Builders of small assembly and test machines need a compact double-acting air cylinder to clamp, push, stop and lift small work where there is little room. The machine guides the load, so the cylinder sees force along its rod only. It runs on filtered air, and the machine supplies valve, throttles and hoses. The controller must know where the piston is, using the magnetic switches that customers already stock.

The maker is a pneumatics firm with sawing, CNC turning and milling, grinding, honing, presses, moulding and finishing. Its suppliers cover castings, extrusions, forgings, springs, seals, magnets, plating and printed goods.

| Need | Target or limit |
|---|---|
| Volume | 5,000 a year |
| Bore and stroke | 12 mm; 25 mm, +1/0 |
| Payload along the rod, either way | 3.5 kg at 0.6 MPa |
| Top speed | 500 mm/s |
| Landing energy, without outside stops | 0.022 J; heavier loads are throttled |
| Pressure | 1.0 MPa at most, 1.5 MPa proof |
| Room with rod retracted | 60 × 28 × 28 mm |
| Mass | 80 g at most |
| Temperature | 0 to 60 °C |
| Air connections | Two M5 × 0.8 on one long face; studs enter 3.5 mm |
| Tool connection | M3 × 0.5 female, 6 mm of full thread, held by a 5 mm spanner |
| Mounting | Two screws 23 mm apart on a diagonal through the bore's axis: M3 right through with sunk heads, or M5 into either end |
| Switches | Groove 7.6 mm wide at the mouth, 3 mm deep, undercut 2 mm on one side behind a 1.5 mm lip; on at least two faces |
| Marking | Type and ratings readable beside the ports |

**Design reasoning**

**What the air and the load ask**

A 12 mm piston has 113 mm², so it pushes with 68 N at 0.6 MPa and 113 N at 1 MPa. The payload weighs 3.5 × 9.81 = 34 N, half the push. With a 6 mm rod the return area is 85 mm², which gives 51 N.

The landing is the harder case. 0.022 J is 0.17 kg at 500 mm/s; the full payload must be throttled to √(2 × 0.022 / 3.5) = 0.11 m/s. If the metal gives about 0.031 mm, the knock is 2 × 0.022 / 0.000031, or about 1,400 N. This estimate is still to be tested. Proof pressure loads a cover with only 154 mm² × 1.5 MPa = 231 N, so the knock sizes the structure.

**1. One extrusion is barrel, port block and frame**

A round tube between two end caps would work, but it needs separate switch rails and a way to clamp them. One extruded length of 6061-T6 carries the bore, the mounting holes and three undercut grooves: left, right and below. Milled from bar, each groove would need an undercutting tool along its whole length.

The mounting pattern sets the section. Each hole lies 8.13 mm from both centre lines, and its 6.5 mm head recess leaves 1.1 mm to the side of a 25 mm square. Each groove has its undercut on the side away from the neighbouring mounting hole. Turned the other way, it would cut into the M5 thread.

The M5 tap drill, 4.2 mm, also passes an M3 screw, so one hole serves both ways of mounting. The M3 head needs a small ISO 7092 washer, because the thread under it is 5 mm wide.

**2. Ports beside the bore**

A fitting needs 4 mm of full thread. With the tap's lead and drilling room, the port is 6.4 mm deep. On the centre line of a 25 mm body its floor would lie 6.1 mm from the axis, inside the 7 mm radius of the cover seat. A 28 mm body would clear it, but adds (28² − 25²) × 48 mm³ of aluminium, about 20 g, and breaks the mass limit.

The ports therefore move 6 mm sideways, towards the corner without a mounting hole. The thinnest wall to the front seat is 0.4 mm. A 1 mm air hole drops from each port. It would only graze the 12 mm bore, so a 13.2 mm gallery at each end lets it open fully. At 500 mm/s the air in the hole moves at 113 × 0.5 / 0.785 = 72 m/s, far below the speed of sound.

**3. Covers held by rings**

Screwed covers are the alternative. The thread must let a 14.4 mm O-ring pass, which means M16 × 1, and that leaves 0.25 mm to the mounting screw's recess. A 14.8 mm ring groove leaves 0.85 mm.

Each cover sits against a shoulder in a 14 mm seat, 5.4 mm deep, with 0.15 mm of end play so that its ring always springs in. The front ring bears on a 0.4 mm ledge over about 39 mm of its circumference. That gives 1,400 / 15.6 = 90 MPa, against a yield of about 240 MPa.

The rear ring is a standard circlip. In front its lugs would leave only 9.4 mm for the cover's 11 mm boss, so a narrow ring without lugs goes there. It has notches for a pick.

**4. The rod cover is the bearing**

A separate bush would add a piece and a fit. The whole front cover is phosphor bronze, reamed to 6 mm, and bears on 1.2 mm ahead of the rod seal and 4.2 mm behind it. The piston is the second support. At nominal clearances, with the cover's own play in its seat, the extended tip shakes about 0.3 mm from side to side.

**5. Metal stops**

Rubber bumpers would be quieter, but they yield, and the end position with them. The piston lands on a 9 mm spigot of the rod cover, and the magnet holder on a 7 mm pad of the rear cover. Both are narrower than the bore, so air reaches the piston around them.

**6. Piston clamped on a cone**

A square shoulder on the rod would meet the rod seal's lip, which is about 5.5 mm across when free. A 30 degree cone opens the lip as the rod enters tail first, then centres the brass piston.

A hexagonal brass holder on an M4 thread clamps the piston and carries the magnet. Tightened to 1.8 N m, it clamps with about 1.8 / (0.22 × 0.004) = 2,000 N, more than the knock. The thread sees 2,000 / 8.78 = 228 MPa in tension and about 300 MPa with the twist. The 303 stainless bar is therefore ordered cold-drawn, with at least 400 MPa proof stress.

Brass and austenitic steel beside the magnet do not short its field. Its rim runs 3.75 mm from the groove floors.

**7. Length**

Along the bore: 7.5 to the front stop, 25 stroke, 5.3 piston, 4.5 holder, 0.3 pad and 5.4 rear seat make 48 mm. The rod stands out 5 mm, so that its 3.5 mm flats stay clear of the 1 mm boss.

**Making**

- Body: extruded, sawn, machined from both ends and on the port face, tumbled, honed and anodised.
- Rod cover, rear cover and piston: turned from bar. The faces and grooves that must run true are cut in one chucking.
- Piston rod: turned from bright bar, flats milled, centreless ground, passivated.
- Magnet holder: turned from 10 mm hexagon bar, so its flats need no milling.
- Label: polyester film, printed in black and die-cut. Its four lines read "Cylinder 12 × 25", "1.0 MPa max", "0 to 60 °C, 500 mm/s" and "Landing 0.022 J max". With capitals 1.8 mm high and lines 2.6 mm apart, they take about 10 of the 12 mm, and the longest about 24 of the 30 mm.
- Sheet: one printed page, which asks for the check valve and the prop wherever the cylinder lifts.
- Bought: bonded ring magnet 11.5 × 8 × 2.5; nitrile rod seal 6 × 9 × 2; piston seal 12 × 8 × 1.4; two O-rings 12 × 1; one O-ring 4 × 1; two retaining rings.
- No cables. Valves, throttles, hoses and switches belong to the machine.

**Assembly and service**

1. Fit the rear cover with its O-ring, then the rear circlip.
2. Put both seals on the rod cover, grease them and pass the rod through it, tail first.
3. Fit the piston with its seal, then the small O-ring in the piston's rear recess, which closes the leak along the rod.
4. Glue the magnet to its holder. Screw the holder on with thread locker to 1.8 N m, ease it and tighten again to bed the cone.
5. Grease the bore and the piston seal, insert the rod set from the front, and spring in the front ring.
6. Test pressure, leakage and stroke. Apply the label and pack the cylinder with its sheet.

For service, the load is propped and the air let out of both ends, trapped air too; then the front ring is picked out and the whole rod set draws forward.

**Check against the brief**

| Target | Verdict |
|---|---|
| 5,000 a year | Extrusion and bar work suit it, at about 20 a working day; the machine time is still to be worked out |
| Bore, stroke | Bore met: 12 mm. Stroke nominally 25.0 mm on the shoulders, 25.3 mm with both covers against their rings, where air holds them; the length tolerances must still be set so that they add up to −0.3/+0.7 mm at most |
| Payload 3.5 kg | Push met: 68 N against 34 N, and still 46 N at the start if the rear pad seals perfectly. Lifting by the return stroke has 51 N, but its start stays open: a tight front stop leaves 35 N less friction. It is to be tested once the spigot has an air slot |
| 500 mm/s | To be tested |
| Landing 0.022 J | To be tested; 90 MPa on the ledge at the estimated knock |
| 1.0 MPa working, 1.5 MPa proof | To be tested on every cylinder; 231 N per cover is a sixth of the knock |
| 60 × 28 × 28 mm | Met: 53 × 25 × 25.1 mm with label |
| 80 g | Met by estimate, 72 g; to be weighed |
| 0 to 60 °C | Met: nitrile seals, lithium grease, epoxy under the magnet, anaerobic thread locker and the label's acrylic adhesive all cover it in ordinary grades |
| Air connections | Met: 4 mm of full thread for a 3.5 mm stud |
| Tool connection | Met: 6 mm of full thread, 5 mm flats |
| Mounting | Met: M3 through, with a washer under each head, and 7.5 mm of M5 thread behind each recess |
| Switches | Grooves met, on three faces: 7.6 mm mouth, 3 mm deep, undercut 2 mm behind a 1.5 mm lip; switching is to be tested |
| Marking | Met: the 30 × 12 mm label beside the ports gives type and ratings, with capitals 1.8 mm high |

Weak spots, of which the start at the front stop and the held load stay open:

- At the front stop, a perfectly tight spigot would leave air only 58 mm², or 35 N at 0.6 MPa, barely the payload, and seal friction takes more than is left over. Turned faces leak, so full force should build after a short delay, but nothing ensures it. Before release the spigot's face needs a slot across it to let the air in; the model has none yet.
- Metal stops knock audibly, and heavy loads need throttling.
- The rod takes no side load and can turn freely.
- With both ports vented, only seal friction holds the load. Before release for lifting, the machine must therefore have a pilot-operated check valve, tried with 3.5 kg, in the port whose air carries the load; the seals behind it still leak, so a raised load is propped before hands go under it. The buyer has yet to say whether the machine will bring this valve; the sheet packed with each cylinder asks for it and for the prop.
- The 0.4 mm wall under the front port allows no deeper thread.

design.py (build123d, millimetres) builds the pieces and their assembly, and ends with product, the parts list, where each made piece names the folder of its shop programs. Its other words: bodies: what moves as one, the first standing still; joins: how the copies of a body hold; joints: a tree, each at 0 in the pose drawn; stops: copies that meet at the end of a range; order: each copy with the way it comes from, and how far; show: about six seconds of the product at work; yearly: how many are made in a year; spec: the ratings, loads, sizes and flows of such a product; drives: what moves each axis; tools: tool points with their payload.

FILE: design.py
"""Compact double-acting air cylinder, 12 mm bore and 25 mm stroke, with a magnet on its piston.

Each piece but the label lies about its own z axis, which is the axis of the bore and points the way the rod comes out.
"""
import math

from build123d import *


# Ratings
BORE = 12  # H8, honed to Ra 0.2 so that it is Ra 0.4 or finer when anodised
STROKE = 25
RATED_MPA, MOST_MPA, PROOF_MPA = 0.6, 1.0, 1.5
SPEED = 500  # mm/s
PAYLOAD_KG = 3.5  # along the rod: half the push at the rated pressure
LANDING_J = 0.022  # the kinetic energy allowed without bumpers: 0.17 kg at the top speed, or the full payload throttled to 110 mm/s
END_KNOCK = 1400  # N on the metal stops from such a landing at the highest pressure

# ISO metric coarse threads
PITCH = {3: 0.5, 4: 0.7, 5: 0.8}
TAP_DRILL = {3: 2.5, 4: 3.3, 5: 4.2}
TAP_LEAD = {m: 1.5 * pitch for m, pitch in PITCH.items()}  # the unfinished turns that a bottoming tap of form E leaves beyond the full thread
DRILL_POINT = 140  # carbide drills
LEAD_IN = 0.3
EDGE_BREAK = 0.1

# Body: the extruded section
BODY_W, BODY_L = 25, 48
BEVEL, BEVEL_R = 2, 0.8
SLOT_DEPTH, SLOT_LIP, SLOT_R = 3, 1.5, 0.4  # switch grooves, with a lip on the side away from the mounting hole
SLOT_WALL, SLOT_MOUTH, SLOT_UNDERCUT = 3.2, 7.6, 2  # the plain wall lies SLOT_WALL off the middle of the face

# Body: cover seats. The rear one is like the front one
SEAT_D = 14
SEAT_DEPTH = 5.4
MOUTH_D, CONE_ANGLE = 14.8, 30  # cones lead the seals into seat and bore
LIP = 1.2
RING_GROOVE_D, RING_GROOVE_W = 14.8, 1  # ANSI B27.7M for a 14 mm bore; its ledge takes the end knock at 90 MPa and yields at 240
SEAT_CONE_D = 14.4  # leads the cover's O-ring out of the ring groove into the seat
GALLERY_D = 13.2  # takes the air round the stop; it ends under the port's middle, so that both lands of the piston stay in the bore

# Body: mounting holes on one diagonal, through for M3 socket screws and tapped M5 at both ends
MOUNT_SPAN, MOUNT_ANGLE = 23, 135
MOUNT_M, MOUNT_THREAD_DEPTH = 5, 12  # of full thread
COUNTERBORE_D, COUNTERBORE_DEPTH = 6.5, 4.5  # for an ISO 4762 M3 screw on an ISO 7092 washer

# Body: ports for M5 x 0.8 fittings with a 4 mm stud, which goes in 3.5 mm on its gasket
PORT_M, PORT_X = 5, 6
PORT_FRONT, PORT_REAR = 6.5, 7  # from the nearer end
PORT_THREAD_DEPTH, PORT_SINK_D = 4, 5.5  # of full thread; the tap's lead runs on to 5.2
PORT_DEPTH = 6.4
AIR_HOLE_D = 1
AIR_HOLE_DEPTH = 12

# Retaining rings
RING_T = 0.9
END_PLAY = 0.15  # between a cover on its shoulder and its ring, so that the ring always springs in
SNAP_RING_W = 1.2  # narrow and without lugs, so that it closes over the boss
SNAP_RING_GAP = 3  # in the groove; the ring is 15 across when free
NOTCH_L, NOTCH_DEPTH, NOTCH_R = 1.6, 0.9, 0.4  # a pick goes between each end and the seat's wall, and lifts the end out with about 35 N
CIRCLIP_W, CIRCLIP_LUG, CIRCLIP_HOLE, CIRCLIP_GAP = 1.7, 2.7, 1.2, 3.7  # ANSI B27.7M 14 x 0.9

# Covers
FLANGE_D, FLANGE_CHAMFER = SEAT_D - 0.03, 0.2
CORD = 1  # of all O-rings, which are drawn at their free size
GLAND_DEPTH, GLAND_W = 0.8, 1.3  # O-ring grooves: squeezed 20%, filled 75%
COVER_O_RING_D = 12
BOSS_D, BOSS_PROUD, BOSS_CHAMFER = 11, 1, 0.4
BEARING_D = 6  # H7
STOP_D, STOP_DEPTH = 9, 7.5  # the spigot that the piston lands on, and its end from the body's face
ROD_SEAL_OD, ROD_SEAL_H = 9, 2  # U-cup 6 x 9 x 2
ROD_GLAND_AT, ROD_GLAND_W = 1.5, 2.5  # from the boss's face
PAD_D, PAD_H = 7, 0.3  # the rear stop, which leaves the air a way behind the piston
SEAL_PRELOAD = 0.25  # by which a free lip stands into the face that it seals

# Piston rod
ROD_D = BEARING_D - 0.03
ROD_OUT, ROD_CHAMFER = 5, 0.5  # retracted
FLATS_AF, FLATS_L, FLATS_TURN = 5, 3.5, 15  # for a 5 mm spanner
TOOL_M, TOOL_SINK_D = 3, 3.4  # M3 x 0.5 for the tool
TOOL_THREAD_DEPTH, TOOL_HOLE_DEPTH = 6, 8  # full thread and drilled hole
TAIL_M, TAIL_L, TAIL_CHAMFER = 4, 9.6, 0.5  # cone, spigot and thread behind the ground shank
SPIGOT_D = TAIL_M - 0.03  # plain for the piston's length
TAIL_CONE_ANGLE = 30  # to the axis: the cone opens the rod seal's lip as the rod goes in, and then seats the piston on 15 mm2

# Piston, magnet and holder
PISTON_D, PISTON_L, PISTON_LAND = BORE - 0.05, 5.3, 1.4  # the rear land, which takes the side load, is the longer one
PISTON_SEAL_ID, PISTON_SEAL_W, PISTON_GROOVE_W = 8, 1.4, 1.6  # two-way seal 12 x 8 x 1.4
MAGNET_OD, MAGNET_ID, MAGNET_T = 11.5, 8, 2.5
HUB_D, HUB_L = MAGNET_ID - 0.2, MAGNET_T + 0.1  # the magnet is glued on, and the holder never squeezes it
HOLDER_AF = 10  # for a 10 mm socket; tightened twice to 1.8 N m, which beds the cone and clamps with 2000 N against the end knock
HOLDER_RELIEF_D, HOLDER_RELIEF_L = 4.5, 0.5  # clears the run-out of the rod's thread

# Label
LABEL_L, LABEL_W, LABEL_R, LABEL_T = 30, 12, 1, 0.1
LABEL_X, LABEL_AT = -3.5, 25  # its middle, from the centre line and from the front face

# The stack along the bore, as depths from the front face, with the rod retracted and the covers on their shoulders
FLANGE_AT = LIP + RING_T + END_PLAY
FLANGE_L = SEAT_DEPTH - FLANGE_AT
BOSS_L = BOSS_PROUD + FLANGE_AT
COVER_L = BOSS_PROUD + STOP_DEPTH
PISTON_AT = STOP_DEPTH + STROKE
HOLDER_AT = PISTON_AT + PISTON_L
HOLDER_L = BODY_L - SEAT_DEPTH - PAD_H - HOLDER_AT
SHANK_L = ROD_OUT + PISTON_AT
ROD_L = SHANK_L + TAIL_L
COVER_GLAND_D = SEAT_D - 2 * GLAND_DEPTH
GASKET_GLAND_D = TAIL_M + 2 * GLAND_DEPTH
PORTS = (PORT_FRONT, BODY_L - PORT_REAR)
MOUNTS = [(side * MOUNT_SPAN / 2 * math.cos(math.radians(MOUNT_ANGLE)), side * MOUNT_SPAN / 2 * math.sin(math.radians(MOUNT_ANGLE))) for side in (1, -1)]

HANGING = (Align.CENTER, Align.CENTER, Align.MAX)


def cone_length(large, small, half_angle):
    """The length of a cone between two diameters."""
    return (large - small) / 2 / math.tan(math.radians(half_angle))


def rim(part, diameter, z):
    """The circular edges of that diameter at that height."""
    return part.edges().filter_by(GeomType.CIRCLE).filter_by(lambda e: abs(2 * e.radius - diameter) < 1e-3 and abs(e.arc_center.Z - z) < 1e-3)


def annulus(outer, inner, z):
    """The sketch of a ring groove's wall at that height."""
    with BuildSketch(Plane.XY.offset(z)) as wall:
        Circle(outer / 2)
        Circle(inner / 2, mode=Mode.SUBTRACT)
    return wall.sketch


def tapped_hole(thread, thread_depth, depth, sink_d):
    """Half the section of a countersunk, blind tapped hole that runs down from z = 0. The tap's lead follows the full thread."""
    core, tapped = TAP_DRILL[thread], thread_depth + TAP_LEAD[thread]
    with BuildSketch(Plane.XZ) as half:
        Polygon((0, 0), (0, -depth - cone_length(core, 0, DRILL_POINT / 2)), (core / 2, -depth), (core / 2, -tapped), (thread / 2, -tapped),
                (thread / 2, -cone_length(sink_d, thread, 45)), (sink_d / 2, 0), align=None)
    return half.sketch


def body_section():
    """The extruded outline, seen from the rod end: a bevelled square with switch grooves right, left and below."""
    face, floor, lip = BODY_W / 2, BODY_W / 2 - SLOT_DEPTH, BODY_W / 2 - SLOT_LIP
    mouth = SLOT_MOUTH - SLOT_WALL
    right = [(face, -SLOT_WALL), (face, mouth), (lip, mouth), (lip, mouth + SLOT_UNDERCUT), (floor, mouth + SLOT_UNDERCUT), (floor, -SLOT_WALL)]
    left = [(-x, -y) for x, y in right]
    below = [(-y, -x) for x, y in reversed(right)]
    with BuildSketch() as section:
        Rectangle(BODY_W, BODY_W)
        chamfer(section.vertices(), BEVEL)
        fillet(section.vertices(), BEVEL_R)
        for groove in (right, left, below):
            Polygon(*groove, align=None, mode=Mode.SUBTRACT)
        fillet(section.vertices().filter_by(lambda v: min(abs(v.X), abs(v.Y)) < floor), SLOT_R)
    return section.sketch


def cover_seat(gallery_depth):
    """Half the section of one end of the bore: ring groove, seat and air gallery, and the cones that lead the seals in."""
    bore_at = gallery_depth + cone_length(GALLERY_D, BORE, CONE_ANGLE)
    with BuildSketch(Plane.XZ) as half:
        Polygon((0, 0), (0, -bore_at), (BORE / 2, -bore_at), (GALLERY_D / 2, -gallery_depth), (GALLERY_D / 2, -SEAT_DEPTH), (SEAT_D / 2, -SEAT_DEPTH),
                (SEAT_D / 2, -cone_length(MOUTH_D, SEAT_D, CONE_ANGLE)), (MOUTH_D / 2, 0), align=None)
        with Locations((0, -LIP)):
            Rectangle(RING_GROOVE_D / 2, RING_GROOVE_W, align=(Align.MIN, Align.MAX))
        with Locations((0, -LIP - RING_GROOVE_W)):
            Polygon((0, 0), (SEAT_D / 2, -cone_length(SEAT_CONE_D, SEAT_D, CONE_ANGLE)), (SEAT_CONE_D / 2, 0), align=None)
    return half.sketch


def make_body():
    """Barrel, port block and mounting frame in one. Front face at z = 0, ports towards +y."""
    ends = (Plane.XY, Plane((0, 0, -BODY_L), x_dir=(1, 0, 0), z_dir=(0, 0, -1)))
    with BuildPart() as body:
        extrude(body_section(), amount=BODY_L, dir=(0, 0, -1))
        Hole(BORE / 2)
        with Locations(*MOUNTS):
            Hole(TAP_DRILL[MOUNT_M] / 2)
        for end, gallery_depth in zip(ends, (PORT_FRONT, PORT_REAR)):  # the rear end is like the front
            revolve(end * cover_seat(gallery_depth), axis=Axis.Z, mode=Mode.SUBTRACT)
            with Locations(*[Plane((x, y, end.origin.Z), z_dir=end.z_dir) for x, y in MOUNTS]):
                CounterBoreHole(MOUNT_M / 2, COUNTERBORE_D / 2, COUNTERBORE_DEPTH, depth=MOUNT_THREAD_DEPTH + TAP_LEAD[MOUNT_M])
        chamfer(rim(body, COUNTERBORE_D, 0) + rim(body, COUNTERBORE_D, -BODY_L), EDGE_BREAK)
        for depth in PORTS:
            port = Plane((PORT_X, BODY_W / 2, -depth), x_dir=(1, 0, 0), z_dir=(0, 1, 0))
            revolve(port * tapped_hole(PORT_M, PORT_THREAD_DEPTH, PORT_DEPTH, PORT_SINK_D), axis=Axis(port.origin, port.z_dir), mode=Mode.SUBTRACT)
            with Locations(port):
                Hole(AIR_HOLE_D / 2, depth=AIR_HOLE_DEPTH)
    return body.part


def make_rod_cover():
    """Front cover and plain bearing of the rod. The boss's face is at z = 0."""
    with BuildPart() as cover:
        Cylinder(BOSS_D / 2, BOSS_L, align=HANGING)
        with Locations((0, 0, -BOSS_L)):
            Cylinder(FLANGE_D / 2, FLANGE_L, align=HANGING)
        Cylinder(STOP_D / 2, COVER_L, align=HANGING)
        Hole(BEARING_D / 2)
        extrude(annulus(SEAT_D, COVER_GLAND_D, -BOSS_L - FLANGE_L / 2), amount=GLAND_W / 2, both=True, mode=Mode.SUBTRACT)
        with Locations((0, 0, -ROD_GLAND_AT)):
            Cylinder(ROD_SEAL_OD / 2, ROD_GLAND_W, align=HANGING, mode=Mode.SUBTRACT)
        chamfer(rim(cover, BOSS_D, 0), BOSS_CHAMFER)
        chamfer(rim(cover, FLANGE_D, -BOSS_L), EDGE_BREAK)
        chamfer(rim(cover, FLANGE_D, -BOSS_L - FLANGE_L), FLANGE_CHAMFER)
        chamfer(rim(cover, BEARING_D, 0) + rim(cover, BEARING_D, -COVER_L) + rim(cover, STOP_D, -COVER_L), LEAD_IN)
    return cover.part


def make_rear_cover():
    """Blind cover with the rear stop, whose face is at z = 0."""
    with BuildPart() as cover:
        Cylinder(PAD_D / 2, PAD_H, align=HANGING)
        with Locations((0, 0, -PAD_H)):
            Cylinder(FLANGE_D / 2, FLANGE_L, align=HANGING)
        extrude(annulus(SEAT_D, COVER_GLAND_D, -PAD_H - FLANGE_L / 2), amount=GLAND_W / 2, both=True, mode=Mode.SUBTRACT)
        chamfer(rim(cover, FLANGE_D, -PAD_H), FLANGE_CHAMFER)
        chamfer(rim(cover, PAD_D, 0) + rim(cover, FLANGE_D, -PAD_H - FLANGE_L), EDGE_BREAK)
    return cover.part


def make_piston_rod():
    """Ground rod with a tapped nose, spanner flats and a cone for the piston. The tool's face is at z = 0."""
    with BuildPart() as rod:
        Cylinder(ROD_D / 2, SHANK_L, align=HANGING)
        with Locations((0, 0, -SHANK_L)):
            Cone(SPIGOT_D / 2, ROD_D / 2, cone_length(ROD_D, SPIGOT_D, TAIL_CONE_ANGLE), align=HANGING)
            Cylinder(SPIGOT_D / 2, PISTON_L, align=HANGING)
        with Locations((0, 0, -SHANK_L - PISTON_L)):
            Cylinder(TAIL_M / 2, TAIL_L - PISTON_L, align=HANGING)
        chamfer(rim(rod, ROD_D, 0), ROD_CHAMFER)
        chamfer(rim(rod, TAIL_M, -ROD_L), TAIL_CHAMFER)
        revolve(tapped_hole(TOOL_M, TOOL_THREAD_DEPTH, TOOL_HOLE_DEPTH, TOOL_SINK_D), axis=Axis.Z, mode=Mode.SUBTRACT)
        with PolarLocations(FLATS_AF / 2, 2):
            Box(ROD_D, ROD_D, FLATS_L, align=(Align.MIN, Align.CENTER, Align.MAX), mode=Mode.SUBTRACT)
    return rod.part


def make_piston():
    """Two guide lands with the seal's groove between them, the rod's cone seat in front and the gasket's counterbore behind. Front face at z = 0."""
    with BuildPart() as piston:
        Cylinder(PISTON_D / 2, PISTON_L, align=HANGING)
        CounterSinkHole(TAIL_M / 2, ROD_D / 2, counter_sink_angle=2 * TAIL_CONE_ANGLE)
        extrude(annulus(BORE, PISTON_SEAL_ID, -PISTON_LAND), amount=-PISTON_GROOVE_W, mode=Mode.SUBTRACT)
        with Locations((0, 0, GLAND_W - PISTON_L)):
            Cylinder(GASKET_GLAND_D / 2, GLAND_W, align=HANGING, mode=Mode.SUBTRACT)
        chamfer(rim(piston, PISTON_D, 0) + rim(piston, PISTON_D, -PISTON_L), LEAD_IN)
        chamfer(rim(piston, GASKET_GLAND_D, -PISTON_L), EDGE_BREAK)
    return piston.part


def make_magnet_holder():
    """Hexagon nut, set with thread locker, that clamps the piston and carries the magnet on its hub. The hub's face is at z = 0."""
    corners = HOLDER_AF / math.cos(math.radians(30))
    with BuildPart() as holder:
        with BuildSketch(Plane.XY.offset(-HUB_L)):
            RegularPolygon(HOLDER_AF / 2, 6, major_radius=False)
        extrude(amount=HUB_L - HOLDER_L)
        with BuildSketch(Plane.XZ):  # the corners are chamfered at 30 degrees, as on a nut
            Polygon((HOLDER_AF / 2, -HOLDER_L), (corners / 2, -HOLDER_L), (corners / 2, cone_length(corners, HOLDER_AF, 60) - HOLDER_L), align=None)
        revolve(axis=Axis.Z, mode=Mode.SUBTRACT)
        Cylinder(HUB_D / 2, HUB_L, align=HANGING)
        CounterBoreHole(TAIL_M / 2, HOLDER_RELIEF_D / 2, HOLDER_RELIEF_L)
        chamfer(rim(holder, HUB_D, 0), LEAD_IN)
        chamfer(rim(holder, TAIL_M, -HOLDER_L), EDGE_BREAK)
    return holder.part


def make_label():
    """Self-adhesive type label, lying on z = 0."""
    with BuildPart() as label:
        with BuildSketch():
            RectangleRounded(LABEL_W, LABEL_L, LABEL_R)
        extrude(amount=LABEL_T)
    return label.part


def make_magnet():
    """Bonded ring magnet, magnetised along its axis."""
    with BuildPart() as magnet:
        Cylinder(MAGNET_OD / 2, MAGNET_T, align=HANGING)
        Hole(MAGNET_ID / 2)
        chamfer(magnet.edges().filter_by(GeomType.CIRCLE), EDGE_BREAK)
    return magnet.part


def make_rod_seal():
    """U-cup with its heel at z = 0 and its lips open towards the piston."""
    inner, outer = BEARING_D / 2, ROD_SEAL_OD / 2
    middle, lip = (inner + outer) / 2, (outer - inner) / 3
    with BuildPart() as seal:
        with BuildSketch(Plane.XZ):
            Polygon((inner, 0), (inner, -ROD_SEAL_H / 2), (inner - SEAL_PRELOAD, lip / 2 - ROD_SEAL_H), (inner, -ROD_SEAL_H), (inner + lip / 2, -ROD_SEAL_H),
                    (middle - lip / 4, -ROD_SEAL_H / 2), (middle + lip / 4, -ROD_SEAL_H / 2),
                    (outer - lip / 2, -ROD_SEAL_H), (outer, -ROD_SEAL_H), (outer + SEAL_PRELOAD, lip / 2 - ROD_SEAL_H), (outer, -ROD_SEAL_H / 2), (outer, 0), align=None)
        revolve(axis=Axis.Z)
    return seal.part


def make_piston_seal():
    """Two-way piston seal: a round bead at each rim and a waist between them. Middle plane at z = 0."""
    inner, outer = PISTON_SEAL_ID / 2, BORE / 2 + SEAL_PRELOAD
    with BuildPart() as seal:
        with BuildSketch(Plane.XZ):
            with Locations(((inner + outer) / 2, 0)):
                SlotOverall(outer - inner, PISTON_SEAL_W)
                with GridLocations(0, 2 * PISTON_SEAL_W, 1, 2):
                    Circle(0.6 * PISTON_SEAL_W, mode=Mode.SUBTRACT)
        revolve(axis=Axis.Z)
    return seal.part


def make_cover_o_ring():
    """O-ring 12 x 1. Middle plane at z = 0."""
    with BuildPart() as ring:
        Torus((COVER_O_RING_D + CORD) / 2, CORD / 2)
    return ring.part


def make_piston_gasket():
    """O-ring 4 x 1. Middle plane at z = 0."""
    with BuildPart() as ring:
        Torus((TAIL_M + CORD) / 2, CORD / 2)
    return ring.part


def make_front_ring():
    """Narrow snap ring with a removal notch at each end, sprung into its groove, with its gap towards -y."""
    outer = RING_GROOVE_D / 2
    half_gap = math.degrees(math.asin(SNAP_RING_GAP / 2 / (outer - NOTCH_DEPTH)))
    with BuildPart() as ring:
        with BuildSketch():
            Circle(outer)
            Circle(outer - SNAP_RING_W, mode=Mode.SUBTRACT)
            Rectangle(SNAP_RING_GAP, outer, align=(Align.CENTER, Align.MAX), mode=Mode.SUBTRACT)
            with PolarLocations(outer, 2, start_angle=-90 - half_gap, angular_range=2 * half_gap, endpoint=True):
                RectangleRounded(2 * NOTCH_DEPTH, 2 * NOTCH_L, NOTCH_R, mode=Mode.SUBTRACT)
        extrude(amount=-RING_T)
    return ring.part


def make_rear_ring():
    """Circlip ANSI B27.7M 14 x 0.9, sprung into its groove, with its gap towards -y."""
    outer = RING_GROOVE_D / 2
    reach, across = outer - CIRCLIP_LUG + CIRCLIP_HOLE, CIRCLIP_GAP / 2 + CIRCLIP_HOLE  # a plier hole from the middle of the ring, and of the gap
    turn = math.asin(across / reach)
    with BuildPart() as ring:
        with BuildSketch() as flat:
            Circle(outer + CIRCLIP_W)
            with Locations((0, -0.2 * CIRCLIP_W)):
                Circle(outer - 0.8 * CIRCLIP_W, mode=Mode.SUBTRACT)  # off centre: the ring thins towards its lugs
            with Locations(Location((0, 0, 0), (0, 0, math.degrees(turn)))):
                with Locations((-CIRCLIP_GAP / 4, -outer)):
                    Rectangle(2 * CIRCLIP_HOLE + CIRCLIP_GAP / 2, 2 * CIRCLIP_LUG)
            mirror(about=Plane.YZ)
            Circle(outer, mode=Mode.INTERSECT)
            Rectangle(CIRCLIP_GAP, 2 * outer, align=(Align.CENTER, Align.MAX), mode=Mode.SUBTRACT)
            fillet(flat.vertices(), 0.2 * CIRCLIP_W)
            with Locations(*[(side * across, -reach * math.cos(turn)) for side in (-1, 1)]):
                Circle(CIRCLIP_HOLE / 2, mode=Mode.SUBTRACT)
        extrude(amount=-RING_T)
    return ring.part


def on_axis(depth):
    """The point of the bore's axis that lies so far behind the front face."""
    return [0, depth, BODY_W / 2]


def at(depth, turn=0):
    """The place of a piece on the bore's axis."""
    return Location(on_axis(depth), (90, 0, turn))


if __name__ == "__main__":
    cover_o_ring = make_cover_o_ring()
    assembly = Compound(children=[
        at(0) * make_body(),  # Body-1
        at(-BOSS_PROUD) * make_rod_cover(),  # Rod cover-1
        at(ROD_GLAND_AT - BOSS_PROUD) * make_rod_seal(),  # Rod seal-1
        at(FLANGE_AT + FLANGE_L / 2) * cover_o_ring,  # Cover O-ring-1
        at(LIP) * make_front_ring(),  # Front ring-1
        at(HOLDER_AT + HOLDER_L) * make_rear_cover(),  # Rear cover-1
        at(BODY_L - FLANGE_AT - FLANGE_L / 2) * cover_o_ring,  # Cover O-ring-2
        at(BODY_L - LIP - RING_T) * make_rear_ring(),  # Rear ring-1
        at(-ROD_OUT, FLATS_TURN) * make_piston_rod(),  # Piston rod-1
        at(PISTON_AT) * make_piston(),  # Piston-1
        at(PISTON_AT + PISTON_LAND + PISTON_GROOVE_W / 2) * make_piston_seal(),  # Piston seal-1
        at(HOLDER_AT - GLAND_W / 2) * make_piston_gasket(),  # Piston gasket-1
        at(HOLDER_AT + HUB_L - MAGNET_T) * make_magnet(),  # Magnet-1
        at(HOLDER_AT) * make_magnet_holder(),  # Magnet holder-1
        Location((LABEL_X, LABEL_AT, BODY_W)) * make_label(),  # Label-1
    ])

FRONT, REAR, ABOVE = [0, -1, 0], [0, 1, 0], [0, 0, 1]
PUSH_AREA = math.pi / 4 * BORE**2
FRONT_CHAMBER = [0, STOP_DEPTH + STROKE / 2, BODY_W / 2 + (BORE + ROD_D) / 4]
REAR_CHAMBER = [0, PORTS[1], BODY_W / 2 + BORE / 2]
LEAST_AIR_WAY = 0.7  # the clear bore that the top speed needs

# Supply: compressed air at 0.1 to 1 MPa from the machine's 5/2 valve. The rear port drives the rod out, the front port back.
# The cylinder has no electrics; switches, where they are wanted, slide into the body's grooves and read the magnet.
# Bore, rod and seals are greased for life; the grease is no piece
product = {
    "name": "Compact air cylinder, 12 mm bore, 25 mm stroke",
    "yearly": 5000,
    "pieces": {
        "Body": {"folder": "body", "material": "aluminium 6061-T6", "finish": "matt anodised aluminium"},
        "Rod cover": {"folder": "rod_cover", "material": "phosphor bronze", "finish": "bronze"},
        "Rear cover": {"folder": "rear_cover", "material": "aluminium 6061-T6", "finish": "anodised aluminium"},
        "Piston rod": {"folder": "piston_rod", "material": "stainless steel 303", "finish": "stainless steel",
                       "threads": [{"male": True, "d": TAIL_M, "pitch": PITCH[TAIL_M], "from": [0, 0, -ROD_L], "to": [0, 0, -SHANK_L - PISTON_L]}]},
        "Piston": {"folder": "piston", "material": "brass C360", "finish": "brass"},
        "Magnet holder": {"folder": "magnet_holder", "material": "brass C360", "finish": "brass",
                          "threads": [{"male": False, "d": TAIL_M, "pitch": PITCH[TAIL_M], "from": [0, 0, -HOLDER_RELIEF_L], "to": [0, 0, -HOLDER_L]}]},
        "Label": {"folder": "label", "material": "PET", "finish": "#9c9c98 plastic"},
        "Magnet": {"bought": "bonded ring magnet 11.5 x 8 x 2.5, magnetised along", "material": "bonded neodymium magnet", "finish": "dark brown plastic", "grams": 0.8},
        "Rod seal": {"bought": "pneumatic rod seal 6 x 9 x 2, NBR u-cup, 10 bar", "material": "rubber NBR", "finish": "black rubber", "grams": 0.08},
        "Piston seal": {"bought": "pneumatic piston seal 12 x 8 x 1.4, NBR, double-acting, 10 bar", "material": "rubber NBR", "finish": "black rubber", "grams": 0.1},
        "Cover O-ring": {"bought": "ORING 12x1", "material": "rubber NBR", "finish": "black rubber"},
        "Piston gasket": {"bought": "ORING 4x1", "material": "rubber NBR", "finish": "black rubber"},
        "Front ring": {"bought": "bore snap ring 14 x 0.9, narrow circlip with removal notches, groove 14.8 x 1", "material": "spring steel", "finish": "blackened spring steel", "grams": 0.3},
        "Rear ring": {"bought": "bore circlip ANSI B27.7M 14 x 0.9, groove 14.8 x 1", "material": "spring steel", "finish": "blackened spring steel", "grams": 0.4},
    },
    "bodies": {
        "barrel": ["Body-1"],
        "rod": ["Piston rod-1", "Piston-1", "Piston seal-1", "Piston gasket-1", "Magnet-1", "Magnet holder-1"],
    },
    "joins": [
        ["Label-1", "Body-1", "glue"],
        ["Magnet-1", "Magnet holder-1", "glue"],
        ["Front ring-1", "Body-1", "snap"],
        ["Rear ring-1", "Body-1", "snap"],
    ],
    # Air drives the slide. The rod is free to turn, as in any cylinder with a round piston.
    # Air pushes both covers out against their rings, which makes the stroke 25.3 within its tolerance of +1/0
    "joints": [{"name": "stroke", "type": "turn-slide", "on": "barrel", "moves": "rod", "at": on_axis(0), "axis": FRONT, "range": [0, STROKE]}],
    "stops": [
        {"joint": "stroke.slide", "at": 0, "between": ["Magnet holder-1", "Rear cover-1"]},
        {"joint": "stroke.slide", "at": STROKE, "between": ["Piston-1", "Rod cover-1"]},
    ],
    # Rated and peak are the push at 0.6 and 1 MPa; the pull is 51 and 85 N
    "drives": [{"joint": "stroke.slide", "by": ["Body-1", "Piston-1"], "rated": round(RATED_MPA * PUSH_AREA), "peak": round(MOST_MPA * PUSH_AREA), "speed": SPEED, "brake": False}],
    "tools": [{"on": "Piston rod-1", "at": on_axis(-ROD_OUT), "payload_kg": PAYLOAD_KG}],
    # The rod goes through its cover tail first, so that its cone opens the seal and the lip never meets the flats.
    "order": [
        {"put": ["Body-1"]},
        {"group": "rear end", "steps": [{"put": ["Rear cover-1"]}, {"put": ["Cover O-ring-2"], "from": FRONT, "travel": 5}]},
        {"put": ["@rear end"], "from": REAR, "travel": 10},
        {"put": ["Rear ring-1"], "from": REAR, "travel": 5},
        {"group": "rod with cover and piston", "steps": [
            {"put": ["Rod cover-1"]},
            {"put": ["Rod seal-1"], "from": FRONT, "travel": 5},
            {"put": ["Cover O-ring-1"], "from": REAR, "travel": 6},
            {"put": ["Piston rod-1"], "from": FRONT, "travel": 45},
            {"group": "piston with seal", "steps": [{"put": ["Piston-1"]}, {"put": ["Piston seal-1"], "from": FRONT, "travel": 5}]},
            {"put": ["@piston with seal"], "from": REAR, "travel": 12},
            {"put": ["Piston gasket-1"], "from": REAR, "travel": 10},
            {"group": "magnet on holder", "steps": [{"put": ["Magnet holder-1"]}, {"put": ["Magnet-1"], "from": FRONT, "travel": 5}]},
            {"put": ["@magnet on holder"], "from": REAR, "travel": 10},
        ]},
        {"put": ["@rod with cover and piston"], "from": FRONT, "travel": 45},
        {"put": ["Front ring-1"], "from": FRONT, "travel": 10},
        {"put": ["Label-1"], "from": ABOVE, "travel": 5},
    ],
    "show": [
        {"move": {"stroke.slide": STROKE}, "seconds": 2},
        {"move": {"stroke.slide": 0}, "seconds": 2},
        {"move": {"stroke.slide": STROKE}, "seconds": 1},
        {"move": {"stroke.slide": 0}, "seconds": 1},
    ],
    "spec": {
        "size": [BODY_L + ROD_OUT, BODY_W, BODY_W],
        "grams": 72,
        "landing_joules": LANDING_J,
        "mates": [["Body-1", "M5"], ["Piston rod-1", "M3"]],
        "loads": [{"in": "Body-1", "bar": 10 * PROOF_MPA}, {"joint": "stroke.slide", "newtons": END_KNOCK}],
        "work": [{"drive": "stroke.slide", "by": "fluid", "out": "stroke.slide", "travel": STROKE, "newtons": round(9.81 * PAYLOAD_KG), "rated": round(RATED_MPA * PUSH_AREA)}],
        "flows": [
            {"of": "air", "bar": 10 * MOST_MPA, "in": [PORT_X, PORTS[0], BODY_W - 1], "out": FRONT_CHAMBER, "bore": LEAST_AIR_WAY},
            {"of": "air", "bar": 10 * MOST_MPA, "in": [PORT_X, PORTS[1], BODY_W - 1], "out": REAR_CHAMBER, "bore": LEAST_AIR_WAY},
        ],
    },
}
